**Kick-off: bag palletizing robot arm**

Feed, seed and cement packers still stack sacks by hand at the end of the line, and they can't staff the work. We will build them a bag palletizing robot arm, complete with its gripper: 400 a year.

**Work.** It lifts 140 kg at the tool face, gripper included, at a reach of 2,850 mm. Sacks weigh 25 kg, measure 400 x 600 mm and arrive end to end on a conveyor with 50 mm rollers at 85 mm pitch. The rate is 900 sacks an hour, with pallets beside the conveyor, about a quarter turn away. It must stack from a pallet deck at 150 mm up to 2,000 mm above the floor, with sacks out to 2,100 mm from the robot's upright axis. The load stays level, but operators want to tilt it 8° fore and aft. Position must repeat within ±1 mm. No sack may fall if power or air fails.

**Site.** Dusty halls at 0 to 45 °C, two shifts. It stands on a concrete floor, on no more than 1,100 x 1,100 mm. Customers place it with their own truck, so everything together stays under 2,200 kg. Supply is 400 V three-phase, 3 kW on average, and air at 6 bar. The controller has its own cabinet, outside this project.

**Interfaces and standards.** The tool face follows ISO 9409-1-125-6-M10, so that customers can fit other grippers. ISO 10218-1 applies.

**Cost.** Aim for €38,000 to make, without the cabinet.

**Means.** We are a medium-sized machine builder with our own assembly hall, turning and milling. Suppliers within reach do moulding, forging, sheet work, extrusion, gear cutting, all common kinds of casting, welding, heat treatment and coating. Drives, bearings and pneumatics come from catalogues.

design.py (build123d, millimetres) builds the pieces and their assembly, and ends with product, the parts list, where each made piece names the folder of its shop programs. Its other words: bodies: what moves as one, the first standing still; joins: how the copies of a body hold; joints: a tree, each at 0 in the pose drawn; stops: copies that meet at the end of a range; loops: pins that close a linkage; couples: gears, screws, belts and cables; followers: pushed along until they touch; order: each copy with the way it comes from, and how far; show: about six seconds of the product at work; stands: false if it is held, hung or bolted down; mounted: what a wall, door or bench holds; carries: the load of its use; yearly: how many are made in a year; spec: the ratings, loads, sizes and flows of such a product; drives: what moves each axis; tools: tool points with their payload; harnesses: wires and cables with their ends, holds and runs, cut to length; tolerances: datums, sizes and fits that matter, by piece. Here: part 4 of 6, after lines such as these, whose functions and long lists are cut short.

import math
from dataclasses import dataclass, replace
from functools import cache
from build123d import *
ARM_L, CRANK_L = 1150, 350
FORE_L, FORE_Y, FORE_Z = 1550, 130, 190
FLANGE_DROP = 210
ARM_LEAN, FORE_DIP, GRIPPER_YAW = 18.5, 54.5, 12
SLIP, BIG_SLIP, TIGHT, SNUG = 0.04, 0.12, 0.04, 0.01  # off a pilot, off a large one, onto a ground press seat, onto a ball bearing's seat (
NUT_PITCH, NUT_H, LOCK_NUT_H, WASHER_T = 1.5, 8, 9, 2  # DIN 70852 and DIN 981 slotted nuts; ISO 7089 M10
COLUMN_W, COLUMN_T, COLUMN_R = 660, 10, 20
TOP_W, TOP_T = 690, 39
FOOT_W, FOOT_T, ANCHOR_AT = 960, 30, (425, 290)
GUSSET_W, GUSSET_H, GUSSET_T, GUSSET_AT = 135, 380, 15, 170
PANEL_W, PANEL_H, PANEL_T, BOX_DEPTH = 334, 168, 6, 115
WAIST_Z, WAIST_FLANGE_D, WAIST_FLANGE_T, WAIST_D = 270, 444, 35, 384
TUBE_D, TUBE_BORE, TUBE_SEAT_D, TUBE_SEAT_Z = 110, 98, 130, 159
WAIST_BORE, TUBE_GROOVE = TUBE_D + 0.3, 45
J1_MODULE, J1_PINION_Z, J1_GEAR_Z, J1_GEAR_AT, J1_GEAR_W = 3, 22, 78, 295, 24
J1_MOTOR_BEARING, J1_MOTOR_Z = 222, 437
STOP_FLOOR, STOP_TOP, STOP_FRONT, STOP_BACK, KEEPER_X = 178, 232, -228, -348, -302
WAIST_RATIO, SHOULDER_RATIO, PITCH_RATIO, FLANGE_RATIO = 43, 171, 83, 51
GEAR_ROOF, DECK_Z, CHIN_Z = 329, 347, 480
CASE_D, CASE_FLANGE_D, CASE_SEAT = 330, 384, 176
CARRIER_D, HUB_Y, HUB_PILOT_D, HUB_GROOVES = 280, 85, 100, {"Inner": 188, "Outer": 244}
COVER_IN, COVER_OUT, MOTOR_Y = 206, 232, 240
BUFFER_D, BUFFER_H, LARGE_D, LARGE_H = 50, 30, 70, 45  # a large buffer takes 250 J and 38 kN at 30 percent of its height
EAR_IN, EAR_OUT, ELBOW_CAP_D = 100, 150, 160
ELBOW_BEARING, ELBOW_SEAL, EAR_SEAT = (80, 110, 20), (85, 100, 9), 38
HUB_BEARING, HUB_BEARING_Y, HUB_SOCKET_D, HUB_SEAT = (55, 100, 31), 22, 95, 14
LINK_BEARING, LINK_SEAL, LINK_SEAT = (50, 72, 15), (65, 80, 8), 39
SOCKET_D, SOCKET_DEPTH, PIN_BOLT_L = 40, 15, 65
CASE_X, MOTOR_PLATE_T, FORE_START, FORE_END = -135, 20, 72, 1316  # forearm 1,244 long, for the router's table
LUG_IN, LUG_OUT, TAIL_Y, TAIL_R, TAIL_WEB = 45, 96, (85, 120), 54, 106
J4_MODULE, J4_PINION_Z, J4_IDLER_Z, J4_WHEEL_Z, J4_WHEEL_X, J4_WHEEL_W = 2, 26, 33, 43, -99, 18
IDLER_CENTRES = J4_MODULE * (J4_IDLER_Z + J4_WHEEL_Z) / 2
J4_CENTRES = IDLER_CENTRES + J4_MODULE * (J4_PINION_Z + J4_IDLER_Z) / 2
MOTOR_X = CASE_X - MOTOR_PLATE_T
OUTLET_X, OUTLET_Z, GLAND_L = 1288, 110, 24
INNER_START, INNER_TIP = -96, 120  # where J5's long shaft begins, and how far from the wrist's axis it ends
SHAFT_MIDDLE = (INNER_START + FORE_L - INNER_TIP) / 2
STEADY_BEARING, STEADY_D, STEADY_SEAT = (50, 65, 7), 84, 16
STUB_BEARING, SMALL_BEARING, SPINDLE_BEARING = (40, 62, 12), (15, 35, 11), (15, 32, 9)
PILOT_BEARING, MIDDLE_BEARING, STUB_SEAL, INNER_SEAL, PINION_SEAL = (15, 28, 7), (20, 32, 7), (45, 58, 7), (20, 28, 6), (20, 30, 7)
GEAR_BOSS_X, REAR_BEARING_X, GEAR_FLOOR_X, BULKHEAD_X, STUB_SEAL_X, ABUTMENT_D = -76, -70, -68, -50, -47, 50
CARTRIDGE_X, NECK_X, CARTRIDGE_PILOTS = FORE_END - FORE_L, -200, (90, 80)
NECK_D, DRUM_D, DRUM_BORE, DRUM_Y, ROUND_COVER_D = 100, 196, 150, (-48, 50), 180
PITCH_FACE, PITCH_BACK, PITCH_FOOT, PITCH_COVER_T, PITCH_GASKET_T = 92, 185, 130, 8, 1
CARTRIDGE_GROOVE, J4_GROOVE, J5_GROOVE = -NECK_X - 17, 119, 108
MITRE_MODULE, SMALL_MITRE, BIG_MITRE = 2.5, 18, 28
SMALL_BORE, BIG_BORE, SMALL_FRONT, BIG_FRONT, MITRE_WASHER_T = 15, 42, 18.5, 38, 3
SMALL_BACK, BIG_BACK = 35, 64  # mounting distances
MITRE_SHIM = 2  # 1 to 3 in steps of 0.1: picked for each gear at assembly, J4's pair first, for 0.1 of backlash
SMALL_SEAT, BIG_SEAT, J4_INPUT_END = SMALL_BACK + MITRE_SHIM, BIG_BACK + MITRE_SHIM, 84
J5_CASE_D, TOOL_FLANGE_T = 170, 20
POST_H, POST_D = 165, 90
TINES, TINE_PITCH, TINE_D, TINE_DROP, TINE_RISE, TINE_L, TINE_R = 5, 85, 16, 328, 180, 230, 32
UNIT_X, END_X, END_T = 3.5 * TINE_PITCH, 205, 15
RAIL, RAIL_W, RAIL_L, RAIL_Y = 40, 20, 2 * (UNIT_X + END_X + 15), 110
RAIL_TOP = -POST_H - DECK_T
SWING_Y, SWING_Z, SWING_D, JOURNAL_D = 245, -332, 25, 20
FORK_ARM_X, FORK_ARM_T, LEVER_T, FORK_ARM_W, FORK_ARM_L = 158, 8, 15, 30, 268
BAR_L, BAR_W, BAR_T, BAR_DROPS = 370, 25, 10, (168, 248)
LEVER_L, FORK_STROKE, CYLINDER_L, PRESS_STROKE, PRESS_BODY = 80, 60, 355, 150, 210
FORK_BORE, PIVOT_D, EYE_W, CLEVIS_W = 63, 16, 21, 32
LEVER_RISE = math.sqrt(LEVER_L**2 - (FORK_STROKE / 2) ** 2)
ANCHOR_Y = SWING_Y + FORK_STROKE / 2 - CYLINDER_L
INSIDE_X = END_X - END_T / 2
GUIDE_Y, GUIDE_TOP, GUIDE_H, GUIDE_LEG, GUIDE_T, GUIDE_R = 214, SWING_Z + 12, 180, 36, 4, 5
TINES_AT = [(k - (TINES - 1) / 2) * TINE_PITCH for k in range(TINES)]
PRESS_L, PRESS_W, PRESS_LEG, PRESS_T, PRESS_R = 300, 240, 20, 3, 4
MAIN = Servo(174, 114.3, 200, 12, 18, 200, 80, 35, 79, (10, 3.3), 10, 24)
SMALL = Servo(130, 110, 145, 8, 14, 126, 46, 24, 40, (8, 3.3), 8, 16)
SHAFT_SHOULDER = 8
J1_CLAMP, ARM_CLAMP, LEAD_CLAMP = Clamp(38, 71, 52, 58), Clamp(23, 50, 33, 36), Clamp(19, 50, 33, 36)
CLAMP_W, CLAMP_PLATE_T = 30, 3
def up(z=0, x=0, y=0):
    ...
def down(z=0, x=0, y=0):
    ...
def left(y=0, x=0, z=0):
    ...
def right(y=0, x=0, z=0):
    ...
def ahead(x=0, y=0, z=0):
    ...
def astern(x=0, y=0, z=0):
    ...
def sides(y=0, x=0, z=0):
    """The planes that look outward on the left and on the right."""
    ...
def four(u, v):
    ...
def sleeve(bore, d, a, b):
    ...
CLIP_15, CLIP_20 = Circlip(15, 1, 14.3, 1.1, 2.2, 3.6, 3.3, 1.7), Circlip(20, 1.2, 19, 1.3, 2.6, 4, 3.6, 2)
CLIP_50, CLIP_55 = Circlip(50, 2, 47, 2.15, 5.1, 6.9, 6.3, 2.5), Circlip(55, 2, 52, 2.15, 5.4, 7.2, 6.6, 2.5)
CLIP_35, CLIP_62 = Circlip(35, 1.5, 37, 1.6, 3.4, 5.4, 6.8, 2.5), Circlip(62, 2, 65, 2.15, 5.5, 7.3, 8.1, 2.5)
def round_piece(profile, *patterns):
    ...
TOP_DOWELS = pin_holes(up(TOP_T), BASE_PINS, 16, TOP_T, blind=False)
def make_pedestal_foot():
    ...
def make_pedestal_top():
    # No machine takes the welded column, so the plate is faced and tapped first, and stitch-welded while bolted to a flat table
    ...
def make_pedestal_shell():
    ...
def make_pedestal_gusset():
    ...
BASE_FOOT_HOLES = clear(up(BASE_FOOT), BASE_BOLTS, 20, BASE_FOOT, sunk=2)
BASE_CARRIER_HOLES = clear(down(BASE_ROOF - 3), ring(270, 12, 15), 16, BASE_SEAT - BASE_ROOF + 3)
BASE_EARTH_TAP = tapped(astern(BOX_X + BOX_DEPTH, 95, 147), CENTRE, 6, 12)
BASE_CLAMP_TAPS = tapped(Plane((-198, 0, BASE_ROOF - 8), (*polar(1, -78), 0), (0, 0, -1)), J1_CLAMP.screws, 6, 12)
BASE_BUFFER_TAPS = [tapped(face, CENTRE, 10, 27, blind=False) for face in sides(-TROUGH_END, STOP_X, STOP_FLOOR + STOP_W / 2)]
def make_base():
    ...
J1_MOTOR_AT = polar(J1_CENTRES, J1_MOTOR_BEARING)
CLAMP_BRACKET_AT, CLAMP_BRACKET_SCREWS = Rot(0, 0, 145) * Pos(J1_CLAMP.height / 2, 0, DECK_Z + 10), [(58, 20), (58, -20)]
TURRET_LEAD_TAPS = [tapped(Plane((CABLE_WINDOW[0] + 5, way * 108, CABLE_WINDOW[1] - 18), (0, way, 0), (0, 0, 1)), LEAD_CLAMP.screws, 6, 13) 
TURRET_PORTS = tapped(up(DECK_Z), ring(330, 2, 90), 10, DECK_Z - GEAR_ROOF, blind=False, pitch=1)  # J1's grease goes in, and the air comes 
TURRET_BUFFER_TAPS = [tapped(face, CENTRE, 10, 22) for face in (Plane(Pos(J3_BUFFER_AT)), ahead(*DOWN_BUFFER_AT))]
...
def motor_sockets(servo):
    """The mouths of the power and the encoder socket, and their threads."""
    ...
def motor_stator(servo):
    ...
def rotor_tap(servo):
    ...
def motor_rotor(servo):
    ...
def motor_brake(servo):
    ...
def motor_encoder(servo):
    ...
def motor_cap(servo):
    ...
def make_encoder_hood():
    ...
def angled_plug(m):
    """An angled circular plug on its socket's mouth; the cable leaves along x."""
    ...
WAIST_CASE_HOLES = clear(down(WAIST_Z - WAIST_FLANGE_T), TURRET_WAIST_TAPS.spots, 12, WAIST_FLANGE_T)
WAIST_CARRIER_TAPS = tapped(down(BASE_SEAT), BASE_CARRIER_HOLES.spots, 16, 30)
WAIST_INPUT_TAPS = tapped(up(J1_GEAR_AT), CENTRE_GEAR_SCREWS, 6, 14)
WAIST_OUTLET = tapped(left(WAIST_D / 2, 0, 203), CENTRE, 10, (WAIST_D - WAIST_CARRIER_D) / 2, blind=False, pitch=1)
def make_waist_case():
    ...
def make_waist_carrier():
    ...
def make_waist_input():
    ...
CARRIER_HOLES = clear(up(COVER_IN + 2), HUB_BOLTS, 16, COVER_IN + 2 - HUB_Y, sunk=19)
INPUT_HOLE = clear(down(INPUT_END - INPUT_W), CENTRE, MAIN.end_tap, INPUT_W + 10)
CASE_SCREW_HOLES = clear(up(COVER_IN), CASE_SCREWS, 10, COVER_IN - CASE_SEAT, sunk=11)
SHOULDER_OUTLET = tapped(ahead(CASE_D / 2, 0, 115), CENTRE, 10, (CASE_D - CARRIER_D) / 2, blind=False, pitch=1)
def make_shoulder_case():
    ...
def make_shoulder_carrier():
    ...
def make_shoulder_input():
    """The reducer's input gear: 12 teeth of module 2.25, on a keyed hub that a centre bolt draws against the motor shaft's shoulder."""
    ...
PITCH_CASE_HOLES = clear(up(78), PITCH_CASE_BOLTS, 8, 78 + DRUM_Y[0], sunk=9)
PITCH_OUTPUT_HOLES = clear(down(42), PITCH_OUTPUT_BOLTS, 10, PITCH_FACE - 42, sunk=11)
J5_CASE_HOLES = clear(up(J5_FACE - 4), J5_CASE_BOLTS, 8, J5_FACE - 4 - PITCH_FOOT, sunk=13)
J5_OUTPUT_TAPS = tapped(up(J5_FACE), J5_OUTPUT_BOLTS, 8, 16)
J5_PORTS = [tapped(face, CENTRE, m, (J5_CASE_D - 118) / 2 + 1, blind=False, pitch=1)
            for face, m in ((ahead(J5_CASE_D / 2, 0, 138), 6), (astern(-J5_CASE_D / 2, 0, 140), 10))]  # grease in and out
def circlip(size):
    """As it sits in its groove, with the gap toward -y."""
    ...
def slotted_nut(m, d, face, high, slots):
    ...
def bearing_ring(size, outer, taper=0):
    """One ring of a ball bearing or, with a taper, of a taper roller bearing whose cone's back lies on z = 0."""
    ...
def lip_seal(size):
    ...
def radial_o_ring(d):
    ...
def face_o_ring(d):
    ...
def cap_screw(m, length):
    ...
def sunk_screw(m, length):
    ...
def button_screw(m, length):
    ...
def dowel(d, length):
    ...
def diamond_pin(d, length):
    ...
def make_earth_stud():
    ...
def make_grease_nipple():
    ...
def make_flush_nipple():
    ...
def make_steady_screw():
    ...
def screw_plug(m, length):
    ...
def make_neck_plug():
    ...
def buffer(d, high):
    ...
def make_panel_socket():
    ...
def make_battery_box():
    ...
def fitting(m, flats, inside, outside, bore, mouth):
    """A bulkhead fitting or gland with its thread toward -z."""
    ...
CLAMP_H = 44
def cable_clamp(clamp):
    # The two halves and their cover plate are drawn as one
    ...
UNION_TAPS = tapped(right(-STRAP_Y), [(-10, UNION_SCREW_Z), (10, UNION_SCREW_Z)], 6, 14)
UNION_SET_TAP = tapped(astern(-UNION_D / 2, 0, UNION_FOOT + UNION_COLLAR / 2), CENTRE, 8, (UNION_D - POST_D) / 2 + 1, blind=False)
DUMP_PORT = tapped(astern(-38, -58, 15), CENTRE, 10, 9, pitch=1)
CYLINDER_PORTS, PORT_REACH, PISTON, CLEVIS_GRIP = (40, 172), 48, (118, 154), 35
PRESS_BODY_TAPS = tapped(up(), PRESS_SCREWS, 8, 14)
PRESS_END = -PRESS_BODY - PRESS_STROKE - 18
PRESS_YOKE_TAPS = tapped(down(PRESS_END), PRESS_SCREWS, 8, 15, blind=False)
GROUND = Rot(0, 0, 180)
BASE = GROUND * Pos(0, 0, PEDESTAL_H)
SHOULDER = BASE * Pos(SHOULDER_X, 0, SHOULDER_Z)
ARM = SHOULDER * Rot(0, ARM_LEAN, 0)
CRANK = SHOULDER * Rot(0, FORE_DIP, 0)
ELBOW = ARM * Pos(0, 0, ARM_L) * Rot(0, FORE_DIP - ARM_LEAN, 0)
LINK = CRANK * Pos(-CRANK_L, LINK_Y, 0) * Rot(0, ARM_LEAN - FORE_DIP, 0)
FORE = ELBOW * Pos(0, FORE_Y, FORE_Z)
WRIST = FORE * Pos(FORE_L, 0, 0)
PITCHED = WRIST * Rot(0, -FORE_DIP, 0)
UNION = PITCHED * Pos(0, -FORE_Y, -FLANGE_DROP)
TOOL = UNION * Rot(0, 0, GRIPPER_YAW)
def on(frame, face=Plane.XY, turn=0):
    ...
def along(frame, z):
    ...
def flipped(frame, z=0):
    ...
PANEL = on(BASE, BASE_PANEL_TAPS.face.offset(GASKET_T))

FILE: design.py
CENTRE_GEAR_AT = on(BASE, up(J1_GEAR_AT), J1_MOTOR_BEARING)
MOTORS = {"J1": (MAIN, "turret", on(BASE, up(J1_MOTOR_Z, *J1_MOTOR_AT), 135)),
          "J2": (MAIN, "turret", on(SHOULDER, right(-MOTOR_Y), -90)),
          "J3": (MAIN, "turret", on(SHOULDER, left(MOTOR_Y), 90)),
          "J4": (SMALL, "forearm", on(FORE, astern(MOTOR_X, -J4_CENTRES), -90)),
          "J5": (SMALL, "forearm", on(FORE, astern(MOTOR_X), -90))}
ROTOR_TURN = {"J1": J1_MOTOR_BEARING + 45 + 180 / J1_PINION_Z, "J2": 0, "J3": 0, "J4": 90, "J5": 90}
CAP_TURN = {"J1": 45}
SHOULDERS = {"J2": ("lower arm", on(SHOULDER, right()), on(ARM, right())), "J3": ("crank", on(SHOULDER, left()), on(CRANK, left()))}
ELBOW_PINS = [on(ELBOW, face) for face in sides(LUG_OUT)]
EARS = [on(ARM, face) for face in sides(EAR_OUT, 0, ARM_L)]
LINK_PINS = {"crank": on(CRANK, CRANK_SOCKET), "forearm": on(ELBOW, TAIL_SOCKET)}
FORWARD = on(FORE, ahead())
BACKWARD = on(WRIST, astern())  # from the mitre gears' apex toward the elbow
CROSSWISE = on(WRIST, right())
SLEEVE_AT, CROSS_AT = CROSSWISE * Rot(0, 0, 180 / BIG_MITRE), CROSSWISE * Rot(0, 0, 180 / SMALL_MITRE)
DOWNWARD = on(PITCHED, down(0, 0, -FORE_Y))
SPINDLE_AT = DOWNWARD * Rot(0, 0, -FORE_DIP)
MIDWAY = along(FORWARD, SHAFT_MIDDLE)
IDLER_AT = on(FORE, ahead(IDLER_X, -IDLER_CENTRES))
SMALL_MITRES = [("J5 rotor", BACKWARD), ("cross shaft", CROSS_AT), ("cross shaft", flipped(CROSS_AT, FORE_Y)), ("J5 spindle", SPINDLE_AT)]
PITCH_COVER_AT = on(PITCHED, right(-PITCH_BACK - PITCH_GASKET_T))
CLAMP_AT = on(PITCH_COVER_AT, PITCH_CLAMP_TAPS.face)
DECK = along(TOOL, RAIL_TOP)
HALVES = [TOOL * Rot(0, 0, turn) for turn in (0, 180)]
VALVES = [half * Pos(VALVE_X, 0, -POST_H) for half in HALVES]
UNITS = [half * Pos(UNIT_X, 0, 0) for half in HALVES]
FORKS = [unit * Rot(0, 0, turn) for unit in UNITS for turn in (0, 180)]
SWINGS = [fork * Pos(0, SWING_Y, SWING_Z) for fork in FORKS]
CYLINDERS = [on(fork, left(ANCHOR_Y, FORK_ARM_X, SWING_Z + LEVER_RISE)) for fork in FORKS]

# ================================================================ parts list: each piece, and the body and place of each copy
PIECES, PLACES, SCREWS = {}, {}, {}
YELLOW, DARK, BLACK, RED = "#e8c619 paint", "#3b3b3b paint", "#1c1c1e paint", "#9c1f28 plastic"
# The iron is EN-GJS-500-7, and in the lower arm EN-GJS-600-10, which yields at 470 MPa.
# The 42CrMo4 comes as tempered bar, and each A356 casting is solution-treated and aged to the T6
# that its process sheet orders; the materials' names here don't say so
IRON, ALLOY, STEEL, CRMO, GEAR_STEEL = "ductile iron", "aluminium A356", "mild steel S235", "alloy steel 42CrMo4", "case-hardening steel 16MnCr5"
ALU, STAINLESS = "aluminium 6061-T6", "stainless steel 304"


def put(name, body, *places):
    PLACES.setdefault(name, []).extend((body, place) for place in places)


def made(name, material, finish, body, *places):
    PIECES[name] = {"folder": name.lower().replace(" ", "_"), "material": material, "finish": finish}
    put(name, body, *places)


def bought(name, what, body, *places, **more):
    PIECES[name] = {"bought": what, **more}
    put(name, body, *places)


def screws(name, m, length, body, places, standard="ISO4762", finish="blackened steel"):
    SCREWS[name] = ({"ISO4762": cap_screw, "ISO10642": sunk_screw, "ISO7380": button_screw}[standard], m, length)
    bought(name, f"{standard} M{m}x{length}", body, *places, finish=finish)


def bearing(name, what, grams, inner, outer, *places):
    for side, body, share in (("inner", inner, 0.45), ("outer", outer, 0.55)):
        bought(f"{name} {side} ring", what, body, *places,
               **({"material": "bearing steel 100Cr6", "finish": "ground steel", "grams": round(grams * share)} if grams else {}))


def rubber(name, what, body, *places, **more):
    bought(name, what, body, *places, material="rubber NBR", finish="black rubber", **more)


def steel(name, what, grams, body, *places, finish="blackened steel", **more):
    bought(name, what, body, *places, material="steel", finish=finish, grams=grams, **more)


def male(d, pitch, start, end):
    return [{"male": True, "d": d, "pitch": pitch, "from": [0, 0, start], "to": [0, 0, end]}]


def circlips(name, size, body, *places):
    kind = "shaft circlip DIN 471" if size.root < size.d else "bore circlip DIN 472"
    bought(name, f"{kind} {size.d} x {size.t}, groove {size.root} x {size.slot}", body, *places, material="spring steel", finish="blackened steel",
           flexible=True)


def shaft_nuts(name, kind, high, body, *places):
    steel(name, f"{kind} M{STUB_D}x{NUT_PITCH}", 9 * high, body, *places,
          threads=[{"male": False, "d": STUB_D, "pitch": NUT_PITCH, "from": [0, 0, 0], "to": [0, 0, high]}])


def diamond(name, d, length, body, place):
    steel(name, f"diamond locating pin {d} x {length} with press shank, hardened", round(d * d * length / 190), body, place, finish="steel")


def dowel_pair(name, other, d, length, body, holes, frame):
    """A round pin, and a diamond pin whose lands lie across the line between the two."""
    (u0, v0), (u1, v1) = holes.spots
    first, second = holes.places(frame, -length / 2)
    bought(name, f"ISO2338 {d}x{length}", body, first)
    diamond(other, d, length, body, second * Rot(0, 0, math.degrees(math.atan2(u0 - u1, v1 - v0))))


def cable_clamps(name, clamp, body, *places):
    bought(name, f"two-part cable clamp DIN 3015-1, smooth bore {clamp.bore} mm, with steel cover plate", body, *places, material="PP",
           finish="black plastic", grams=round(clamp.length * clamp.height / 32))
    screws(f"{name} screw", 6, round(clamp.height + 13, -1), body, [p * Pos(u, v, clamp.height + CLAMP_PLATE_T) for p in places for u, v in clamp.screws])


def large_buffers(body, frame, patterns):
    bought("Large buffer", f"polyurethane buffer {LARGE_D} x {LARGE_H}, 90 Shore A, with M10 stud", body, *[p for h in patterns for p in h.places(frame)],
           material="TPU", finish="black rubber", grams=260, threads=male(10, 1.5, 0, -18))


def flange_bolts(name, length, holes):
    """M10 at 55 N m, on hardened washers: 32 kN, which is 140 MPa on the aluminium."""
    steel("Flange washer", "hardened washer ISO 7089 M10, 10.5 x 20 x 2", 4, "forearm", *holes.places(FORE))
    screws(name, 10, length, "forearm", holes.places(FORE, WASHER_T))


# The bolts of castings, reducers and motors are of class 12.9, and are torqued with medium thread lock; plugs go in with thread sealant.

# pedestal and base
made("Pedestal foot", STEEL, DARK, "base", GROUND)
made("Pedestal shell", STEEL, DARK, "base", *[Rot(0, 0, turn) * Pos(0, -COLUMN_W / 2, FOOT_T) for turn in (90, 270)])
made("Pedestal gusset", STEEL, DARK, "base", *[on(Rot(0, 0, turn), right(y + GUSSET_T / 2, COLUMN_W / 2, FOOT_T)) for turn in (90, 180, 270, 0)
        for y in (-GUSSET_AT, GUSSET_AT)])
made("Pedestal top", STEEL, DARK, "base", along(BASE, -TOP_T))
made("Base", IRON, DARK, "base", BASE)
dowel_pair("Base dowel", "Base diamond pin", 16, 40, "base", TOP_DOWELS, along(BASE, -TOP_T))
steel("Base washer", "hardened washer ISO 7089 M20, 21 x 37 x 3", 17, "base", *BASE_FOOT_HOLES.places(BASE), finish="zinc steel")
screws("Base bolt", 20, 80, "base", BASE_FOOT_HOLES.places(BASE, 3))
made("Cable tube", "steel C45", "blackened steel", "base", along(BASE, TUBE_SEAT_Z))
rubber("Tube O-ring", "O-ring 104 x 3, NBR", "base", along(BASE, TUBE_SEAT_Z + TUBE_GROOVE))
screws("Tube screw", 6, 20, "base", TUBE_HOLES.places(along(BASE, TUBE_SEAT_Z)), "ISO10642")
made("Panel gasket", "rubber EPDM", "black rubber", "base", along(PANEL, -GASKET_T))
made("Connector plate", STEEL, DARK, "base", PANEL)
screws("Panel screw", 6, 20, "base", PANEL_HOLES.places(PANEL))
for name, contacts, at in zip(("Power socket", "Signal socket"), ("9 crimp contacts of 40 A, 6 of 16 A and 12 of 10 A, 500 V", "72 crimp contacts, 10 A 250 V"), SOCKETS_AT):
    bought(name, f"heavy-duty bulkhead socket, size 16B, with earth and screen bar, {contacts}", "base", on(PANEL, up(PANEL_T, *at)),
           material="aluminium", finish="grey paint", grams=280)
bought("Battery box", "battery box with lid, four alkaline D cells, 6 V, 0.5 A resettable fuse and a pair of leads for each encoder", "base",
       on(PANEL, up(PANEL_T, *BATTERY_AT)), material="ABS", finish="black plastic", grams=680)
screws("Socket screw", 4, 10, "base", PANEL_TAPS.places(PANEL, 4))
steel("Earth stud", "earth stud screw M6x8 with captive serrated lock washer", 6, "base", on(PANEL, down(-LUG_T, *EARTH_AT)),
      *BASE_EARTH_TAP.places(BASE, LUG_T), finish="zinc steel", threads=male(6, 1, 0, -8))
bought("Air inlet", "bulkhead push-in fitting M16x1, 10 mm hose to 8 mm", "base", *PANEL_AIR.places(PANEL), material="brass", finish="nickel",
       grams=40, threads=male(16, 1, 0, -16))

# waist
WAIST_UNIT = f"hollow two-stage cycloidal reducer, 3,400 N m rated, {WAIST_RATIO}:1, with main bearings for 20,000 N m and seals"
steel("J1 reducer carrier", WAIST_UNIT, 48000, "base", BASE, threads=WAIST_CARRIER_TAPS.threads())
steel("J1 reducer case", WAIST_UNIT, 31000, "turret", BASE, threads=WAIST_OUTLET.threads())
steel("J1 reducer input", WAIST_UNIT, 4500, "centre gear", on(BASE, turn=J1_MOTOR_BEARING), threads=WAIST_INPUT_TAPS.threads())
screws("J1 carrier bolt", 16, 65, "base", BASE_CARRIER_HOLES.places(BASE))
screws("J1 case bolt", 12, 55, "turret", WAIST_CASE_HOLES.places(BASE))
rubber("J1 O-ring", "O-ring 375 x 3, NBR", "turret", along(BASE, WAIST_Z + 6))
rubber("Tube seal", "rotary shaft seal 110 x 130 x 12, type A, NBR", "turret", flipped(BASE, DECK_Z - 2))
made("Centre gear", GEAR_STEEL, "steel", "centre gear", CENTRE_GEAR_AT)
screws("Centre gear screw, thread lock", 6, 35, "centre gear", CENTRE_GEAR_HOLES.places(CENTRE_GEAR_AT))
made("Turret", IRON, YELLOW, "turret", BASE)
made("Drip plate", STAINLESS, "stainless steel", "turret", flipped(BASE, WAIST_Z))
made("Stop dog", STEEL, "blackened steel", "turret", flipped(BASE, WAIST_Z - TRAY_T))
screws("Stop dog bolt", 12, 30, "turret", DOG_HOLES.places(flipped(BASE, WAIST_Z - TRAY_T)))
bought("Stop buffer", "polyurethane buffer 50 x 30 with M10 stud", "turret", *[h.places(BASE)[0] for h in TURRET_BUFFER_TAPS], material="TPU",
       finish="black rubber", grams=95, threads=male(10, 1.5, 0, -18))
large_buffers("turret", BASE, TURRET_LARGE_TAPS)
large_buffers("base", BASE, BASE_BUFFER_TAPS)
made("Stop slide", "steel C45", "blackened steel", "stop slide", BASE)
made("Stop keeper", STEEL, "blackened steel", "base", along(BASE, STOP_TOP))
screws("Keeper screw", 10, 30, "base", KEEPER_HOLES.places(along(BASE, STOP_TOP)))
made("Clamp bracket", STEEL, "zinc steel", "turret", BASE * CLAMP_BRACKET_AT)
screws("Bracket screw", 8, 20, "turret", CLAMP_BRACKET_HOLES.places(BASE * CLAMP_BRACKET_AT))

# the clamps that hold the harness on both sides of J1, J2 and the elbow, and behind the shoulder motors' windows
CLAMPS = {"base": ("J1 clamp", J1_CLAMP, "base", on(BASE, BASE_CLAMP_TAPS.face)),
          "turret": ("J1 clamp", J1_CLAMP, "turret", on(BASE * CLAMP_BRACKET_AT, CLAMP_BRACKET_TAPS.face)),
          **{f"{joint} window": ("Lead clamp", LEAD_CLAMP, "turret", on(BASE, taps.face)) for joint, taps in zip(SHOULDERS, TURRET_LEAD_TAPS)},
          **{name: ("Arm clamp", ARM_CLAMP, "lower arm", on(ARM, taps.face)) for name, taps in zip(("arm foot", "arm head"), ARM_CLAMP_TAPS)},
          "elbow": ("Arm clamp", ARM_CLAMP, "forearm", on(ELBOW, ELBOW_CLAMP_TAPS.face))}
for clamp in CLAMPS.values():
    cable_clamps(*clamp)

# motors
MOTOR_KIT = "spring brake, thermistor overload protector, absolute encoder, and socket shells bonded to its frame"
MOTOR_UNITS = {MAIN: ("Main", f"AC servo motor 5 kW, 30 N m at 18 A (80 N m at 48 A peak), 4000 rpm, with 45 N m {MOTOR_KIT}", (19500, 9500, 5000, 300, 700)),
               SMALL: ("Wrist", f"AC servo motor 1.8 kW, 8 N m at 4.8 A (22 N m at 13 A peak), 4000 rpm, with 12 N m {MOTOR_KIT}", (5200, 2400, 2000, 300, 300))}
ROTORS, PLUGS = {}, {}
for joint, (servo, body, place) in MOTORS.items():
    size, unit, grams = MOTOR_UNITS[servo]
    ROTORS[joint], cap = on(place, turn=ROTOR_TURN[joint]), on(place, turn=CAP_TURN.get(joint, 0))
    steel(f"{size} motor stator", unit, grams[0], body, place, finish=BLACK)
    steel(f"{size} motor rotor", unit, grams[1], f"{joint} rotor", ROTORS[joint], finish="steel", threads=rotor_tap(servo).threads())
    steel(f"{size} motor brake", unit, grams[2], body, place, finish=BLACK)
    bought(f"{size} motor encoder", unit, body, place, material="aluminium", finish="aluminium", grams=grams[3])
    bought(f"{size} motor cap", unit, body, cap, material="PBT-GF30", finish=RED, grams=grams[4],
           threads=[{"male": True, "d": m, "pitch": 1, "from": tuple(mouth.origin), "to": tuple(mouth.offset(-11).origin)}
                    for mouth, m in motor_sockets(servo)])
    rubber(f"{size} motor O-ring", f"O-ring {round(servo.pilot + 6)} x 3, NBR", body, place)
    screws(f"{size} motor bolt", servo.bolt, 30 if servo is MAIN else 25, body, motor_holes(servo).places(place))
    PLUGS[joint] = [on(cap, mouth, 180 * (servo is MAIN)) for mouth, _ in motor_sockets(servo)]
    for name, m, plug in zip(("Power plug", "Encoder plug"), (23, 17), PLUGS[joint]):
        bought(name, f"angled M{m} plug, keyed, with screen clamp", body, plug, material="zinc", finish="black plastic", grams=5 * m,
               threads=[{"male": False, "d": m, "pitch": 1, "from": [0, 0, 0], "to": [0, 0, -9]}])
# The hood is screwed to the J1 motor's cap, and is listed as a part of that motor
bought("Encoder hood", MOTOR_UNITS[MAIN][1], "turret", MOTORS["J1"][2], material="PBT-GF30", finish="black plastic", grams=170)
for joint, servo, length, washer, screw in (("J1", MAIN, J1_PINION_L, "10.5 x 41 x 4", 20), ("J4", SMALL, J4_PINION_L, "8.4 x 31 x 4", 20)):
    made(f"{joint} pinion", GEAR_STEEL, "steel", f"{joint} rotor", along(ROTORS[joint], -SHAFT_SHOULDER - length))
    steel(f"{joint} end washer", f"shaft end washer {washer}", 30, f"{joint} rotor", flipped(ROTORS[joint], -servo.shaft_l - 1))
    screws(f"{joint} end screw, thread lock", servo.end_tap, screw, f"{joint} rotor", [flipped(ROTORS[joint], -servo.shaft_l - 5)])

# shoulder
SHOULDER_UNIT = f"two-stage cycloidal reducer, 4,400 N m rated, {SHOULDER_RATIO}:1, with main bearings for 8,800 N m and seals"
NIPPLE = dict(finish="zinc steel", threads=male(10, 1, 0, -5.5))
DRAIN, TAPER_PLUG = dict(threads=male(10, 1, 0, -8)), "taper screw plug DIN 906 M10x1"

for joint, (body, fixed, turning) in SHOULDERS.items():
    steel("Shoulder reducer case", SHOULDER_UNIT, 24000, "turret", fixed, threads=SHOULDER_OUTLET.threads())
    steel("Shoulder reducer carrier", SHOULDER_UNIT, 42000, body, turning)
    steel("Shoulder reducer input", SHOULDER_UNIT, 1100, f"{joint} rotor", along(ROTORS[joint], -MOTOR_Y), finish="steel")
    screws("Input gear bolt", MAIN.end_tap, 50, f"{joint} rotor", INPUT_HOLE.places(along(ROTORS[joint], -MOTOR_Y)))
    screws("Case screw", 10, 35, "turret", CASE_SCREW_HOLES.places(fixed))
    steel("Outlet plug", TAPER_PLUG, 4, "turret", *SHOULDER_OUTLET.places(fixed, -1), **DRAIN)
    screws("Hub bolt", 16, 130, body, CARRIER_HOLES.places(turning))
    rubber("Shoulder O-ring", "O-ring 320 x 3, NBR", "turret", along(fixed, COVER_IN + 3))
    for side, d in HUB_GROOVES.items():
        rubber(f"{side} hub O-ring", f"O-ring {d + 2} x 3, NBR", body, along(turning, HUB_Y))
    made("Shoulder cover", IRON, YELLOW, "turret", fixed)
    screws("Ring bolt", 12, 65, "turret", COVER_BOLT_HOLES.places(fixed))
    drain, fill = sorted(COVER_PORTS.places(fixed), key=lambda p: p.position.Z)
    steel("Grease nipple", "grease nipple DIN 71412 A M10x1", 7, "turret", fill, **NIPPLE)
    steel("Drain plug", "screw plug DIN 908 M10x1", 6, "turret", drain, **DRAIN)
put("Outlet plug", "turret", *WAIST_OUTLET.places(BASE, -1))
made("Lower arm", IRON, YELLOW, "lower arm", ARM)
made("Crank", IRON, YELLOW, "crank", CRANK)
made("Rear link", IRON, YELLOW, "rear link", LINK)
HUB = on(ARM, left())
made("Hub journal", CRMO, "steel", "lower arm", HUB)
bearing("Hub bearing", "sealed spherical roller bearing BS2-2211-2RS, greased for life, 55 x 100 x 31", 1000, "lower arm", "crank", along(HUB, HUB_BEARING_Y))
circlips("Hub circlip", CLIP_55, "lower arm", along(HUB, HUB_CLIP_GROOVE.z))
large_buffers("lower arm", ARM, ARM_BUFFER_TAPS)

# the parallelogram's pivots
for pin, ear in zip(ELBOW_PINS, EARS):
    made("Elbow pin", CRMO, "steel", "forearm", pin)
    screws("Elbow pin bolt", 12, 65, "forearm", ELBOW_PIN_HOLES.places(pin))
    bearing("Elbow bearing", "taper roller bearing 32916, 80 x 110 x 20", 550, "forearm", "lower arm", flipped(pin, ELBOW_STEP + ELBOW_BEARING[2]),
            along(pin, ELBOW_STEP + ELBOW_BEARING[2]))
    rubber("Elbow seal", "rotary shaft seal 85 x 100 x 9, type A, NBR", "lower arm", flipped(pin, ELBOW_STEP - 1))
    made("Elbow shim", STAINLESS, "stainless steel", "lower arm", ear)
    made("Elbow cap", "steel C45", DARK, "lower arm", ear)
    screws("Elbow cap screw", 6, 20, "lower arm", ELBOW_CAP_HOLES.places(ear), "ISO10642")
for (body, pin), face in zip(LINK_PINS.items(), LINK_FACES):
    made("Link pin", CRMO, "steel", body, pin)
    screws("Link pin bolt, thread lock", 20, PIN_BOLT_L, body, [along(pin, PIN_WELL)])  # 560 N m
    circlips("Link circlip", CLIP_50, body, along(pin, CONES_END))
    bearing("Link bearing", "taper roller bearing 32910, 50 x 72 x 15", 190, body, "rear link", flipped(pin, COLLAR_L + LINK_BEARING[2]),
            along(pin, COLLAR_L + LINK_BEARING[2]))
    rubber("Link seal", "rotary shaft seal 65 x 80 x 8, type A, NBR", "rear link", flipped(pin, LINK_GAP + LINK_SEAL[2]))
    made("Link shim", STAINLESS, "stainless steel", "rear link", on(LINK, face))
    made("Link cap", "steel C45", DARK, "rear link", on(LINK, face))
    screws("Link cap screw", 5, 16, "rear link", LINK_CAP_HOLES.places(on(LINK, face)), "ISO10642")
steel("Flush nipple", "funnel grease nipple DIN 3405 A M6x1", 2, "lower arm", *[p for ear in EARS for p in ELBOW_CAP_PORT.places(ear)], threads=male(6, 1, 0, -5.5))
put("Flush nipple", "rear link", *[p for face in LINK_FACES for p in LINK_CAP_PORT.places(on(LINK, face))])

# elbow and forearm
MOTOR_PLATE_AT, GUARD_AT = on(FORE, astern(CASE_X)), on(ELBOW, right(-LUG_OUT))
made("Elbow housing", IRON, YELLOW, "forearm", ELBOW)
put("Grease nipple", "forearm", *ELBOW_PORT.places(ELBOW))
made("Motor plate", ALU, YELLOW, "forearm", MOTOR_PLATE_AT)  # it lies on a film of flange sealant, which isn't drawn
screws("Motor plate screw", 8, 35, "forearm", MOTOR_PLATE_HOLES.places(MOTOR_PLATE_AT))
dowel_pair("Plate dowel", "Diamond pin", 8, 24, "forearm", ELBOW_DOWELS, ELBOW)
put("Plate dowel", "forearm", *ELBOW_FORE_DOWEL.places(ELBOW, -12))
made("Cable guard", STEEL, YELLOW, "forearm", GUARD_AT)
screws("Guard screw", 8, 16, "forearm", GUARD_HOLES.places(GUARD_AT))
made("Forearm", ALLOY, YELLOW, "forearm", FORE)
made("Pilot ring", ALU, "aluminium", "forearm", on(FORE, ahead(FORE_START)))
flange_bolts("Forearm bolt", 40, FORE_BOLT_HOLES)
bought("Conduit gland", "conduit gland M25x1.5, polyamide", "forearm", *FORE_OUTLET.places(FORE), material="PA6", finish="black plastic", grams=25,
       threads=male(25, 1.5, 0, -10))

# shafts to the wrist
TUBE_STEEL = "structural steel S355"
made("J4 idler", GEAR_STEEL, "steel", "J4 idler", IDLER_AT)
made("Idler pin", CRMO, "steel", "forearm", along(IDLER_AT, -IDLER_X))
made("J4 wheel", GEAR_STEEL, "steel", "tube shaft", along(FORWARD, J4_WHEEL_X))
made("Rear stub", CRMO, "steel", "tube shaft", FORWARD)
made("Tube shaft", TUBE_STEEL, "steel", "tube shaft", along(FORWARD, TUBE_START))
made("Front tube", TUBE_STEEL, "steel", "tube shaft", along(MIDWAY, COUPLER_W / 2))
made("Tube coupler", TUBE_STEEL, "steel", "tube shaft", MIDWAY)
made("Spline sleeve", CRMO, "steel", "tube shaft", FORWARD)
made("Shaft guard", "aluminium 6063-T6", "aluminium", "forearm", along(FORWARD, GUARD_START))
made("Front guard", "aluminium 6063-T6", "aluminium", "forearm", along(MIDWAY, STEADY_SEAT / 2))
made("Steady ring", ALU, "aluminium", "forearm", MIDWAY)
bearing("Steady bearing", "deep groove ball bearing 6810-2RS, 50 x 65 x 7", 52, "tube shaft", "forearm", along(MIDWAY, STEADY_SHOULDER))
steel("Steady screw, thread lock", "set screw with cone point ISO 4027 M12x35", 24, "forearm", *[p for h in STEADY_CONES for p in h.places(MIDWAY, -3.5)],
      finish=YELLOW, threads=male(12, 1.75, 35, 4.5))  # run in by turns, to 1 N m
made("Front stub", CRMO, "steel", "tube shaft", BACKWARD)
made("Bearing spacer", CRMO, "steel", "tube shaft", BACKWARD)
made("Bearing cartridge", ALU, YELLOW, "forearm", BACKWARD)
rubber("Cartridge O-ring", "O-ring 74 x 3, NBR", "forearm", along(BACKWARD, CARTRIDGE_GROOVE))
rubber("Stub seal", "rotary shaft seal 45 x 58 x 7, type A, NBR", "forearm", flipped(FORWARD, STUB_SEAL_X))
rubber("Inner seal", "rotary shaft seal 20 x 28 x 6, type A, NBR", "tube shaft", flipped(FORWARD, INNER_SEAL_X))
bearing("Stub bearing", "deep groove ball bearing 6908-2RS, 40 x 62 x 12", 112, "tube shaft", "forearm", along(FORWARD, REAR_BEARING_X),
        along(BACKWARD, SPACER_END), along(BACKWARD, BIG_SEAT))
circlips("Stub circlip", CLIP_62, "forearm", flipped(FORWARD, REAR_BEARING_X), flipped(BACKWARD, BIG_SEAT))
shaft_nuts("Stub nut, thread lock", "slotted nut DIN 70852", NUT_H, "tube shaft", flipped(FORWARD, REAR_THREAD.face), along(BACKWARD, FRONT_THREAD.face))
made("Shaft coupling", CRMO, "steel", "J5 rotor", FORWARD)
screws("Coupling screw, thread lock", SMALL.end_tap, 20, "J5 rotor", [along(FORWARD, COUPLING_WEB)])
made("Shaft end", CRMO, "steel", "J5 rotor", along(FORWARD, INNER_START), along(BACKWARD, INNER_TIP))
made("Inner shaft", TUBE_STEEL, "steel", "J5 rotor", along(FORWARD, INNER_START + END_L), along(MIDWAY, JOURNAL_W / 2))
made("Shaft journal", TUBE_STEEL, "steel", "J5 rotor", MIDWAY)
bearing("Middle bearing", "deep groove ball bearing 6804-2RS, 20 x 32 x 7", 18, "J5 rotor", "tube shaft", along(MIDWAY, JOURNAL_SHOULDER))
circlips("Journal circlip", CLIP_20, "J5 rotor", along(MIDWAY, -JOURNAL_SHOULDER))
made("Pinion shaft", CRMO, "steel", "J5 rotor", BACKWARD)
made("Pinion spacer", CRMO, "steel", "J5 rotor", BACKWARD)
bearing("Pilot bearing", "deep groove ball bearing 6902-2RS, 15 x 28 x 7", 17, "J5 rotor", "tube shaft", along(BACKWARD, PILOT_START))
rubber("Pinion seal", "rotary shaft seal 20 x 30 x 7, type A, NBR", "tube shaft", flipped(BACKWARD, PINION_SEAL_Z))
made("Cross sleeve", CRMO, "steel", "cross sleeve", SLEEVE_AT)
shaft_nuts("Sleeve nut, thread lock", "slotted lock nut DIN 981 KM8,", LOCK_NUT_H, "cross sleeve", along(SLEEVE_AT, SLEEVE_THREAD.face))
made("Cross shaft", CRMO, "steel", "cross shaft", CROSS_AT)
made("J5 spindle", CRMO, "steel", "J5 spindle", SPINDLE_AT)
for body, frame, keys in (("tube shaft", FORWARD, REAR_STUB_KEYS), ("tube shaft", BACKWARD, [NOSE_KEY]), ("cross sleeve", SLEEVE_AT, CROSS_SLEEVE_KEYS)):
    steel("Stub key", "parallel key DIN 6885 A 6x6x12", 3, body, *[k.place(frame) for k in keys], finish="steel")
for body, frame, keys in (("J5 rotor", BACKWARD, PINION_SHAFT_KEYS), ("cross shaft", CROSS_AT, CROSS_SHAFT_KEYS), ("J5 spindle", SPINDLE_AT, SPINDLE_KEYS)):
    steel("Small key", "parallel key DIN 6885 A 5x5x12", 2, body, *[k.place(frame) for k in keys], finish="steel")
for body, frame in (("tube shaft", BACKWARD), ("cross sleeve", SLEEVE_AT)):
    bought("J4 mitre gear", f"case-hardened mitre gear, module 2.5, 28 teeth, bore {BIG_BORE} keyed", body, frame, material=GEAR_STEEL, finish="steel", grams=300)
    made("J4 mitre shim", STAINLESS, "stainless steel", body, along(frame, BIG_BACK))
    circlips("Nose circlip", CLIP_35, body, flipped(frame, SMALL_SEAT))
for body, frame in SMALL_MITRES:
    bought("J5 mitre gear", "case-hardened mitre gear, module 2.5, 18 teeth, bore 15 keyed", body, frame, material=GEAR_STEEL, finish="steel", grams=105)
    steel("J5 mitre shim", f"shim ring 15 x 21 x {MITRE_SHIM}, steel, DIN 988", 3, body, along(frame, SMALL_BACK), finish="steel")
    steel("Mitre washer", f"hardened shaft end washer 6.4 x 18 x {MITRE_WASHER_T}", 5, body, flipped(frame, SMALL_FRONT))
    screws("Mitre screw, thread lock", 6, 12, body, [flipped(frame, SMALL_FRONT - MITRE_WASHER_T)])
for inner, outer, frame, levels in (("J5 rotor", "tube shaft", BACKWARD, [SMALL_SEAT]),
                                    ("cross shaft", "cross sleeve", CROSSWISE, [SMALL_SEAT]),
                                    ("J5 spindle", "wrist", DOWNWARD, [SPINDLE_COLLAR[1]]),
                                    ("forearm", "J4 idler", IDLER_AT, [0, IDLER_W - SMALL_BEARING[2]])):
    bearing("Small bearing", "BEARING 6202", 0, inner, outer, *[along(frame, z) for z in levels])
bearing("Spindle bearing", "BEARING 6002", 0, "J5 spindle", "wrist", along(DOWNWARD, SMALL_SEAT))
bearing("Spindle bearing", "BEARING 6002", 0, "cross shaft", "cross sleeve", along(CROSSWISE, CROSS_SHOULDER))
for body, place in (("forearm", flipped(IDLER_AT)), ("J5 spindle", along(SPINDLE_AT, SPINDLE_GROOVE.z))):
    circlips("Small circlip", CLIP_15, body, place)

# wrist
PITCH_UNIT = f"flat hollow cycloidal reducer, 780 N m rated, {PITCH_RATIO}:1, with crossed roller bearing for 2,400 N m and seals"
J5_UNIT = f"cycloidal reducer, 400 N m rated, {FLANGE_RATIO}:1, with crossed roller bearing for 1,600 N m and seals"
ROUND_COVER_AT, STRAP_AT = on(WRIST, left(DRUM_Y[1])), on(PITCHED, PITCH_STRAP_TAPS.face)
made("Wrist body", ALLOY, YELLOW, "forearm", WRIST)
flange_bolts("Wrist bolt", 80, FORE_WRIST_HOLES)
bought("Wrist dowel", "ISO2338 8x60", "forearm", *CARTRIDGE_DOWEL.places(BACKWARD, -30 - CARTRIDGE_DOWEL.depth / 2))
made("Wrist cover", ALU, YELLOW, "forearm", ROUND_COVER_AT)
screws("Wrist cover screw", 5, 16, "forearm", ROUND_COVER_HOLES.places(ROUND_COVER_AT), "ISO10642", finish=YELLOW)
put("Drain plug", "forearm", *ROUND_COVER_PORT.places(ROUND_COVER_AT), *ELBOW_DRAIN.places(ELBOW), *ELBOW_VENTS.places(ELBOW))
for name, port in zip(("Grease nipple", "Drain plug"), TURRET_PORTS.places(BASE)):
    put(name, "turret", port)
steel("Neck plug", TAPER_PLUG, 4, "forearm", *[p for h in NECK_PORTS for p in h.places(WRIST)], finish=YELLOW, **DRAIN)
rubber("Wrist O-ring", "O-ring 144 x 3, NBR", "forearm", along(ROUND_COVER_AT, ROUND_COVER_GROOVE), along(CROSSWISE, -DRUM_Y[0] - 6))
steel("J4 reducer case", PITCH_UNIT, 3600, "forearm", CROSSWISE)
steel("J4 reducer output", PITCH_UNIT, 4200, "wrist", on(PITCHED, right()))
steel("J4 reducer input", PITCH_UNIT, 550, "cross sleeve", SLEEVE_AT, finish="steel")
screws("J4 case bolt", 8, 35, "forearm", PITCH_CASE_HOLES.places(CROSSWISE))
rubber("J4 O-ring", f"O-ring {J4_GROOVE + 2} x 3, NBR", "wrist", on(PITCHED, left(-PITCH_FACE)))
screws("J4 output bolt", 10, 55, "wrist", PITCH_OUTPUT_HOLES.places(on(PITCHED, right())))
made("Pitch housing", ALLOY, YELLOW, "wrist", PITCHED)
made("Pitch gasket", "rubber NBR", "black rubber", "wrist", along(PITCH_COVER_AT, -PITCH_GASKET_T))
made("Pitch cover", STEEL, YELLOW, "wrist", PITCH_COVER_AT)
screws("Pitch cover screw", 5, 20, "wrist", PITCH_COVER_HOLES.places(PITCH_COVER_AT))
steel("Fill plug", "screw plug DIN 908 M20x1.5", 35, "wrist", *PITCH_PORT.places(PITCHED), finish=YELLOW, threads=male(20, 1.5, 0, -14))
# The clamp's two halves are drawn as one
bought("Conduit clamp", f"two-part hose clamp DIN 3015, {CONDUIT_D} mm", "wrist", CLAMP_AT, material="PP", finish="black plastic", grams=45)
screws("Clamp screw", 6, 50, "wrist", PITCH_CLAMP_TAPS.places(PITCH_COVER_AT, CLAMP_H))
steel("J5 reducer case", J5_UNIT, 4700, "wrist", DOWNWARD, threads=[t for port in J5_PORTS for t in port.threads()])
for name, port in zip(("Flush nipple", "Outlet plug"), J5_PORTS):
    put(name, "wrist", *port.places(DOWNWARD))
steel("J5 reducer output", J5_UNIT, 4300, "flange", flipped(TOOL, FLANGE_DROP), threads=J5_OUTPUT_TAPS.threads())
steel("J5 reducer input", J5_UNIT, 270, "J5 spindle", SPINDLE_AT, finish="steel")
rubber("J5 O-ring", f"O-ring {J5_GROOVE + 2} x 3, NBR", "wrist", along(DOWNWARD, PITCH_FOOT))
screws("J5 case bolt", 8, 60, "wrist", J5_CASE_HOLES.places(DOWNWARD))
made("Tool flange", "steel C45", "blackened steel", "flange", TOOL)
screws("Tool flange bolt", 8, 25, "flange", TOOL_FLANGE_HOLES.places(TOOL))
# The dowel is pressed into the loose flange on an anvil, and its head slides into the reducer, whose bearing takes no pressing force.
diamond("Output dowel", 6, 24, "flange", on(TOOL, up(TOOL_FLANGE_T - 12, *OUTPUT_PIN_AT[0]), 90))

# gripper frame
UNION_UNIT = "through-bore rotary union, 90 mm, one air passage at 10 bar and eight slip rings at 24 V 2 A"
ANODISED, BRIGHT = "anodised aluminium", "zinc steel"
made("Gripper post", ALU, ANODISED, "flange", TOOL)
bought("Flange dowel", "ISO2338 10x24", "flange", *POST_DOWEL.places(TOOL, -10))
screws("Post bolt", 10, 30, "flange", [flipped(p, -POST_FLANGE_T) for p in POST_HOLES.places(TOOL)])
bought("Rotary union stator", UNION_UNIT, "wrist", UNION, material="aluminium", finish="grey paint", grams=1300, threads=UNION_TAPS.threads())
bought("Rotary union rotor", UNION_UNIT, "flange", TOOL, material="aluminium", finish="aluminium", grams=1500, threads=UNION_SET_TAP.threads())
bought("Union set screw, thread lock", "ISO4026 M8x25", "flange", *UNION_SET_TAP.places(TOOL, -SLIP / 2))
made("Gripper deck", ALU, ANODISED, "flange", DECK)
screws("Deck bolt", 10, 30, "flange", DECK_POST_HOLES.places(DECK))
dowel_pair("Plate dowel", "Diamond pin", 8, 24, "flange", POST_DECK_PINS, TOOL)
made("Gripper rail", "aluminium 6063-T6", ANODISED, "flange", *[DECK * Pos(0, y, 0) for y in (RAIL_Y, -RAIL_Y)])
made("Cross plate", ALU, ANODISED, "flange", *[on(fork, ahead(END_X)) for fork in FORKS])
screws("Rail bolt", 8, 65, "flange", DECK_RAIL_HOLES.places(DECK), finish=BRIGHT)
screws("End bolt", 8, 60, "flange", [DECK * Pos(x, y, 0) for x, y in four(RAIL_BOLTS["outer"], RAIL_Y)], finish=BRIGHT)
bought("Rail nut", "ISO7040 M8", "flange", *[on(DECK, down(-RAIL, x, y)) for key in ("deck", "near", "far") for x, y in four(RAIL_BOLTS[key], RAIL_Y)])
# Without current the valves stay as they are, and without supply the check valve keeps the air in, until the dump valve behind it is opened.
bought("Valve terminal", "IO-Link valve terminal, three double-solenoid 5/2 valves 24 V 1 W, with three sensor sockets, inlet check valve and pressure switch",
       "flange", *VALVES, material="aluminium", finish="#3d5878 plastic", grams=950, threads=DUMP_PORT.threads())
bought("Dump valve", "lockable hand exhaust valve M10x1", "flange", *[p for valves in VALVES for p in DUMP_PORT.places(valves)], material="brass",
       finish="nickel", grams=50, threads=male(10, 1, 0, -7))
screws("Valve screw", 6, 16, "flange", DECK_VALVE_TAPS.places(DECK, 6))
made("Torque strap", STAINLESS, "stainless steel", "wrist", STRAP_AT)
screws("Strap screw, thread lock", 6, 16, "wrist", STRAP_HOLES.places(STRAP_AT))

# presses and forks
CYLINDER_KIT = "magnetic piston, a meter-out throttle fitting with lock nut in each port"
PRESS_UNIT = f"guided air cylinder 32 x 150, {CYLINDER_KIT}, 483 N at 6 bar"
FORK_LOCK = "end lock with hand release that holds the rod out against 1870 N"  # keeps the sacks when the air is lost
FORK_UNIT = f"round air cylinder 63 x 60 with rear eye, rod lengthened by 30 and rod clevis, {FORK_LOCK}, {CYLINDER_KIT}, 1870 N at 6 bar"
SENSOR = "magnetic cylinder sensor 24 V, one output for each end of the stroke, with M8 lead"
for n, unit in enumerate(UNITS, 1):
    top, foot = along(unit, RAIL_TOP), on(unit, up(RAIL_TOP + PRESS_END - PRESS_T), 90)
    made("Press bridge", ALU, ANODISED, "flange", top)
    screws("Bridge bolt", 8, 60, "flange", BRIDGE_RAIL_HOLES.places(top), finish=BRIGHT)
    screws("Press body screw", 8, 20, "flange", BRIDGE_PRESS_HOLES.places(top), finish=BRIGHT)
    bought("Press cylinder body", PRESS_UNIT, "flange", top, material="aluminium", finish=ANODISED, grams=2350, threads=PRESS_BODY_TAPS.threads())
    steel("Press cylinder yoke", PRESS_UNIT, 1500, f"press {n}", top, finish="chrome", threads=PRESS_YOKE_TAPS.threads())
    bought("Press sensor", f"{SENSOR} and slot clamp", "flange", top, material="PA6", finish="black plastic", grams=60)
    made("Press plate", STAINLESS, "stainless steel", f"press {n}", foot)
    screws("Press plate screw, thread lock", 8, 16, f"press {n}", PRESS_HOLES.places(foot), "ISO7380", finish=BRIGHT)
for n, (fork, swing, cylinder) in enumerate(zip(FORKS, SWINGS, CYLINDERS), 1):
    body, guide = f"fork {n}", on(fork, right(GUIDE_Y, 0, GUIDE_TOP))
    made("Side guide", "aluminium 5052-H32", ANODISED, "flange", guide)
    screws("Guide screw, thread lock", 6, 16, "flange", [p for h in GUIDE_HOLES for p in h.places(guide)], finish=BRIGHT)
    bought("Swing bush", "flanged sintered bronze bush 20 x 24 x 16", "flange", *[on(fork, ahead(INSIDE_X, y, SWING_Z)) for y in (SWING_Y, -SWING_Y)],
           material="sintered bronze", finish="bronze", grams=18)
    made("Swing shaft", STAINLESS, "stainless steel", body, on(swing, ahead()))
    made("Fork lever", STAINLESS, "stainless steel", body, on(swing, ahead(FORK_ARM_X - LEVER_T / 2)))
    made("Fork arm", STAINLESS, "stainless steel", body, on(swing, ahead(-FORK_ARM_X - FORK_ARM_T / 2)))
    made("Fork bar", STAINLESS, "stainless steel", body, *[swing * Pos(0, (FORK_ARM_W + BAR_T) / 2, -drop) for drop in BAR_DROPS])
    made("Tine", STAINLESS, "stainless steel", body,
         *[swing * Pos(x, (FORK_ARM_W + TINE_D) / 2 + BAR_T, -TINE_DROP) for x in TINES_AT])
    bought("Fork cylinder barrel", FORK_UNIT, f"barrel {n}", cylinder, material="aluminium", finish=ANODISED, grams=1750)
    steel("Fork cylinder rod", FORK_UNIT, 950, f"rod {n}", cylinder, finish="chrome")
    bought("Fork sensor", f"{SENSOR} and rail clamp", f"barrel {n}", cylinder, material="PA6", finish="black plastic", grams=55)
    stud = on(cylinder, astern(INSIDE_X - FORK_ARM_X))
    stud_ends = [flipped(stud, -END_T), along(stud, STUD_TIP)]
    made("Anchor stud", STAINLESS, "stainless steel", "flange", stud)
    steel("Anchor washer", "shaft end washer 8.4 x 31 x 4", 22, "flange", *stud_ends, finish=BRIGHT)
    screws("Anchor screw, thread lock", 8, 16, "flange", [along(place, 4) for place in stud_ends], finish=BRIGHT)
    clevis = on(cylinder, astern(-CLEVIS_W / 2, 0, CYLINDER_L))
    steel("Clevis screw", "shoulder screw 16 x 35, M12, 12.9", 105, f"rod {n}", clevis, threads=male(12, 1.75, -CLEVIS_GRIP, -CLEVIS_GRIP - 18))
    bought("Clevis washer", "ISO7089 M12", f"rod {n}", flipped(clevis, -CLEVIS_GRIP))
    bought("Clevis nut", "ISO7040 M12", f"rod {n}", flipped(clevis, -CLEVIS_GRIP - 2.5))

def copies(name, shape=None):
    """Every copy of a piece in its place; a screw's shape comes from its size."""
    shape = shape or SCREWS[name][0](*SCREWS[name][1:])
    return [place * shape for _, place in PLACES[name]]


if __name__ == "__main__":
    assembly = Compound(children=[
        *copies("Pedestal foot", make_pedestal_foot()),  # Pedestal foot
        *copies("Pedestal shell", make_pedestal_shell()),  # Pedestal shell
        *copies("Pedestal gusset", make_pedestal_gusset()),  # Pedestal gusset
        *copies("Pedestal top", make_pedestal_top()),  # Pedestal top
        *copies("Base", make_base()),  # Base
        *copies("Base dowel", dowel(16, 40)),  # Base dowel
        *copies("Base diamond pin", diamond_pin(16, 40)),  # Base diamond pin
        *copies("Base washer", round_piece(sleeve(21, 37, 0, 3))),  # Base washer
        *copies("Base bolt"),  # Base bolt
        *copies("Cable tube", make_cable_tube()),  # Cable tube
        *copies("Tube O-ring", radial_o_ring(WAIST_BORE)),  # Tube O-ring
        *copies("Tube screw"),  # Tube screw
        *copies("Panel gasket", make_panel_gasket()),  # Panel gasket
        *copies("Connector plate", make_connector_plate()),  # Connector plate
        *copies("Panel screw"),  # Panel screw
        *copies("Power socket", make_panel_socket()),  # Power socket
        *copies("Signal socket", make_panel_socket()),  # Signal socket
        *copies("Battery box", make_battery_box()),  # Battery box
        *copies("Socket screw"),  # Socket screw
        *copies("Earth stud", make_earth_stud()),  # Earth stud
        *copies("Air inlet", fitting(16, 19, 16, 22, 8, 10)),  # Air inlet
        *copies("J1 reducer carrier", make_waist_carrier()),  # J1 reducer carrier
        *copies("J1 reducer case", make_waist_case()),  # J1 reducer case
        *copies("J1 reducer input", make_waist_input()),  # J1 reducer input
        *copies("J1 carrier bolt"),  # J1 carrier bolt
        *copies("J1 case bolt"),  # J1 case bolt
        *copies("J1 O-ring", radial_o_ring(WAIST_D)),  # J1 O-ring
        *copies("Tube seal", lip_seal((TUBE_D, TUBE_SEAT_D, 12))),  # Tube seal
        *copies("Centre gear", make_centre_gear()),  # Centre gear
        *copies("Centre gear screw, thread lock"),  # Centre gear screw, thread lock
        *copies("Turret", make_turret()),  # Turret
        *copies("Drip plate", make_drip_plate()),  # Drip plate
        *copies("Stop dog", make_stop_dog()),  # Stop dog
        *copies("Stop dog bolt"),  # Stop dog bolt
        *copies("Stop buffer", buffer(BUFFER_D, BUFFER_H)),  # Stop buffer
        *copies("Large buffer", buffer(LARGE_D, LARGE_H)),  # Large buffer
        *copies("Stop slide", make_stop_slide()),  # Stop slide
        *copies("Stop keeper", make_stop_keeper()),  # Stop keeper
        *copies("Keeper screw"),  # Keeper screw
        *copies("Clamp bracket", make_clamp_bracket()),  # Clamp bracket
        *copies("Bracket screw"),  # Bracket screw
        *copies("J1 clamp", cable_clamp(J1_CLAMP)),  # J1 clamp
        *copies("J1 clamp screw"),  # J1 clamp screw
        *copies("Lead clamp", cable_clamp(LEAD_CLAMP)),  # Lead clamp
        *copies("Lead clamp screw"),  # Lead clamp screw
        *copies("Arm clamp", cable_clamp(ARM_CLAMP)),  # Arm clamp
        *copies("Arm clamp screw"),  # Arm clamp screw
        *copies("Main motor stator", motor_stator(MAIN)),  # Main motor stator
        *copies("Main motor rotor", motor_rotor(MAIN)),  # Main motor rotor
        *copies("Main motor brake", motor_brake(MAIN)),  # Main motor brake
        *copies("Main motor encoder", motor_encoder(MAIN)),  # Main motor encoder
        *copies("Main motor cap", motor_cap(MAIN)),  # Main motor cap
        *copies("Main motor O-ring", face_o_ring(MAIN.pilot + 4)),  # Main motor O-ring
        *copies("Main motor bolt"),  # Main motor bolt
        *copies("Power plug", angled_plug(23)),  # Power plug
        *copies("Encoder plug", angled_plug(17)),  # Encoder plug
        *copies("Wrist motor stator", motor_stator(SMALL)),  # Wrist motor stator
        *copies("Wrist motor rotor", motor_rotor(SMALL)),  # Wrist motor rotor
        *copies("Wrist motor brake", motor_brake(SMALL)),  # Wrist motor brake
        *copies("Wrist motor encoder", motor_encoder(SMALL)),  # Wrist motor encoder
        *copies("Wrist motor cap", motor_cap(SMALL)),  # Wrist motor cap
        *copies("Wrist motor O-ring", face_o_ring(SMALL.pilot + 4)),  # Wrist motor O-ring
        *copies("Wrist motor bolt"),  # Wrist motor bolt
        *copies("Encoder hood", make_encoder_hood()),  # Encoder hood
        *copies("J1 pinion", make_j1_pinion()),  # J1 pinion
        *copies("J1 end washer", round_piece(sleeve(10.5, 41, 0, 4))),  # J1 end washer
        *copies("J1 end screw, thread lock"),  # J1 end screw, thread lock
        *copies("J4 pinion", make_j4_pinion()),  # J4 pinion
        *copies("J4 end washer", round_piece(sleeve(8.4, 31, 0, 4))),  # J4 end washer
        *copies("J4 end screw, thread lock"),  # J4 end screw, thread lock
        *copies("Shoulder reducer case", make_shoulder_case()),  # Shoulder reducer case
        *copies("Shoulder reducer carrier", make_shoulder_carrier()),  # Shoulder reducer carrier
        *copies("Shoulder reducer input", make_shoulder_input()),  # Shoulder reducer input
        *copies("Input gear bolt"),  # Input gear bolt
        *copies("Case screw"),  # Case screw
        *copies("Outlet plug", make_neck_plug()),  # Outlet plug
        *copies("Hub bolt"),  # Hub bolt
        *copies("Shoulder O-ring", radial_o_ring(CASE_D)),  # Shoulder O-ring
        *copies("Inner hub O-ring", face_o_ring(HUB_GROOVES["Inner"])),  # Inner hub O-ring
        *copies("Outer hub O-ring", face_o_ring(HUB_GROOVES["Outer"])),  # Outer hub O-ring
        *copies("Shoulder cover", make_shoulder_cover()),  # Shoulder cover
        *copies("Ring bolt"),  # Ring bolt
        *copies("Grease nipple", make_grease_nipple()),  # Grease nipple
        *copies("Drain plug", screw_plug(10, 8)),  # Drain plug
        *copies("Lower arm", make_lower_arm()),  # Lower arm
        *copies("Crank", make_crank()),  # Crank
        *copies("Rear link", make_rear_link()),  # Rear link
        *copies("Hub journal", make_hub_journal()),  # Hub journal
        *copies("Hub bearing inner ring", bearing_ring(HUB_BEARING, False)),  # Hub bearing inner ring
        *copies("Hub bearing outer ring", bearing_ring(HUB_BEARING, True)),  # Hub bearing outer ring
        *copies("Hub circlip", circlip(CLIP_55)),  # Hub circlip
        *copies("Elbow pin", make_elbow_pin()),  # Elbow pin
        *copies("Elbow pin bolt"),  # Elbow pin bolt
        *copies("Elbow bearing inner ring", bearing_ring(ELBOW_BEARING, False, 3.5)),  # Elbow bearing inner ring
        *copies("Elbow bearing outer ring", bearing_ring(ELBOW_BEARING, True, 3.5)),  # Elbow bearing outer ring
        *copies("Elbow seal", lip_seal(ELBOW_SEAL)),  # Elbow seal
        *copies("Elbow shim", make_elbow_shim()),  # Elbow shim
        *copies("Elbow cap", make_elbow_cap()),  # Elbow cap
        *copies("Elbow cap screw"),  # Elbow cap screw
        *copies("Link bearing inner ring", bearing_ring(LINK_BEARING, False, 2.5)),  # Link bearing inner ring
        *copies("Link bearing outer ring", bearing_ring(LINK_BEARING, True, 2.5)),  # Link bearing outer ring
        *copies("Link seal", lip_seal(LINK_SEAL)),  # Link seal
        *copies("Link shim", make_link_shim()),  # Link shim
        *copies("Link cap", make_link_cap()),  # Link cap
        *copies("Link cap screw"),  # Link cap screw
        *copies("Flush nipple", make_flush_nipple()),  # Flush nipple
        *copies("Link pin", make_link_pin()),  # Link pin
        *copies("Link pin bolt, thread lock"),  # Link pin bolt, thread lock
        *copies("Link circlip", circlip(CLIP_50)),  # Link circlip
        *copies("Elbow housing", make_elbow_housing()),  # Elbow housing
        *copies("Motor plate", make_motor_plate()),  # Motor plate
        *copies("Motor plate screw"),  # Motor plate screw
        *copies("Plate dowel", dowel(8, 24)),  # Plate dowel
        *copies("Diamond pin", diamond_pin(8, 24)),  # Diamond pin
        *copies("Cable guard", make_cable_guard()),  # Cable guard
        *copies("Guard screw"),  # Guard screw
        *copies("Forearm", make_forearm()),  # Forearm
        *copies("Pilot ring", make_pilot_ring()),  # Pilot ring
        *copies("Flange washer", round_piece(sleeve(10.5, 20, 0, WASHER_T))),  # Flange washer
        *copies("Forearm bolt"),  # Forearm bolt
        *copies("Conduit gland", fitting(25, 32, 10, GLAND_L, 19, CONDUIT_D)),  # Conduit gland
        *copies("J4 idler", make_j4_idler()),  # J4 idler
        *copies("Idler pin", make_idler_pin()),  # Idler pin
        *copies("J4 wheel", make_j4_wheel()),  # J4 wheel
        *copies("Rear stub", make_rear_stub()),  # Rear stub
        *copies("Tube shaft", make_tube_shaft()),  # Tube shaft
        *copies("Front tube", make_front_tube()),  # Front tube
        *copies("Tube coupler", make_tube_coupler()),  # Tube coupler
        *copies("Spline sleeve", make_spline_sleeve()),  # Spline sleeve
        *copies("Shaft guard", make_shaft_guard()),  # Shaft guard
        *copies("Front guard", make_front_guard()),  # Front guard
        *copies("Steady ring", make_steady_ring()),  # Steady ring
        *copies("Steady bearing inner ring", bearing_ring(STEADY_BEARING, False)),  # Steady bearing inner ring
        *copies("Steady bearing outer ring", bearing_ring(STEADY_BEARING, True)),  # Steady bearing outer ring
        *copies("Steady screw, thread lock", make_steady_screw()),  # Steady screw, thread lock
        *copies("Front stub", make_front_stub()),  # Front stub
        *copies("Bearing spacer", make_bearing_spacer()),  # Bearing spacer
        *copies("Bearing cartridge", make_bearing_cartridge()),  # Bearing cartridge
        *copies("Cartridge O-ring", radial_o_ring(CARTRIDGE_PILOTS[1])),  # Cartridge O-ring
        *copies("Stub bearing inner ring", bearing_ring(STUB_BEARING, False)),  # Stub bearing inner ring
        *copies("Stub bearing outer ring", bearing_ring(STUB_BEARING, True)),  # Stub bearing outer ring
        *copies("Stub circlip", circlip(CLIP_62)),  # Stub circlip
        *copies("Stub nut, thread lock", slotted_nut(STUB_D, 56, 46, NUT_H, (7, 3))),  # Stub nut, thread lock
        *copies("Stub seal", lip_seal(STUB_SEAL)),  # Stub seal
        *copies("Inner seal", lip_seal(INNER_SEAL)),  # Inner seal
        *copies("Inner shaft", make_inner_shaft()),  # Inner shaft
        *copies("Shaft end", make_shaft_end()),  # Shaft end
        *copies("Shaft coupling", make_shaft_coupling()),  # Shaft coupling
        *copies("Coupling screw, thread lock"),  # Coupling screw, thread lock
        *copies("Shaft journal", make_shaft_journal()),  # Shaft journal
        *copies("Middle bearing inner ring", bearing_ring(MIDDLE_BEARING, False)),  # Middle bearing inner ring
        *copies("Middle bearing outer ring", bearing_ring(MIDDLE_BEARING, True)),  # Middle bearing outer ring
        *copies("Journal circlip", circlip(CLIP_20)),  # Journal circlip
        *copies("Pinion shaft", make_pinion_shaft()),  # Pinion shaft
        *copies("Pinion spacer", make_pinion_spacer()),  # Pinion spacer
        *copies("Pilot bearing inner ring", bearing_ring(PILOT_BEARING, False)),  # Pilot bearing inner ring
        *copies("Pilot bearing outer ring", bearing_ring(PILOT_BEARING, True)),  # Pilot bearing outer ring
        *copies("Pinion seal", lip_seal(PINION_SEAL)),  # Pinion seal
        *copies("Cross sleeve", make_cross_sleeve()),  # Cross sleeve
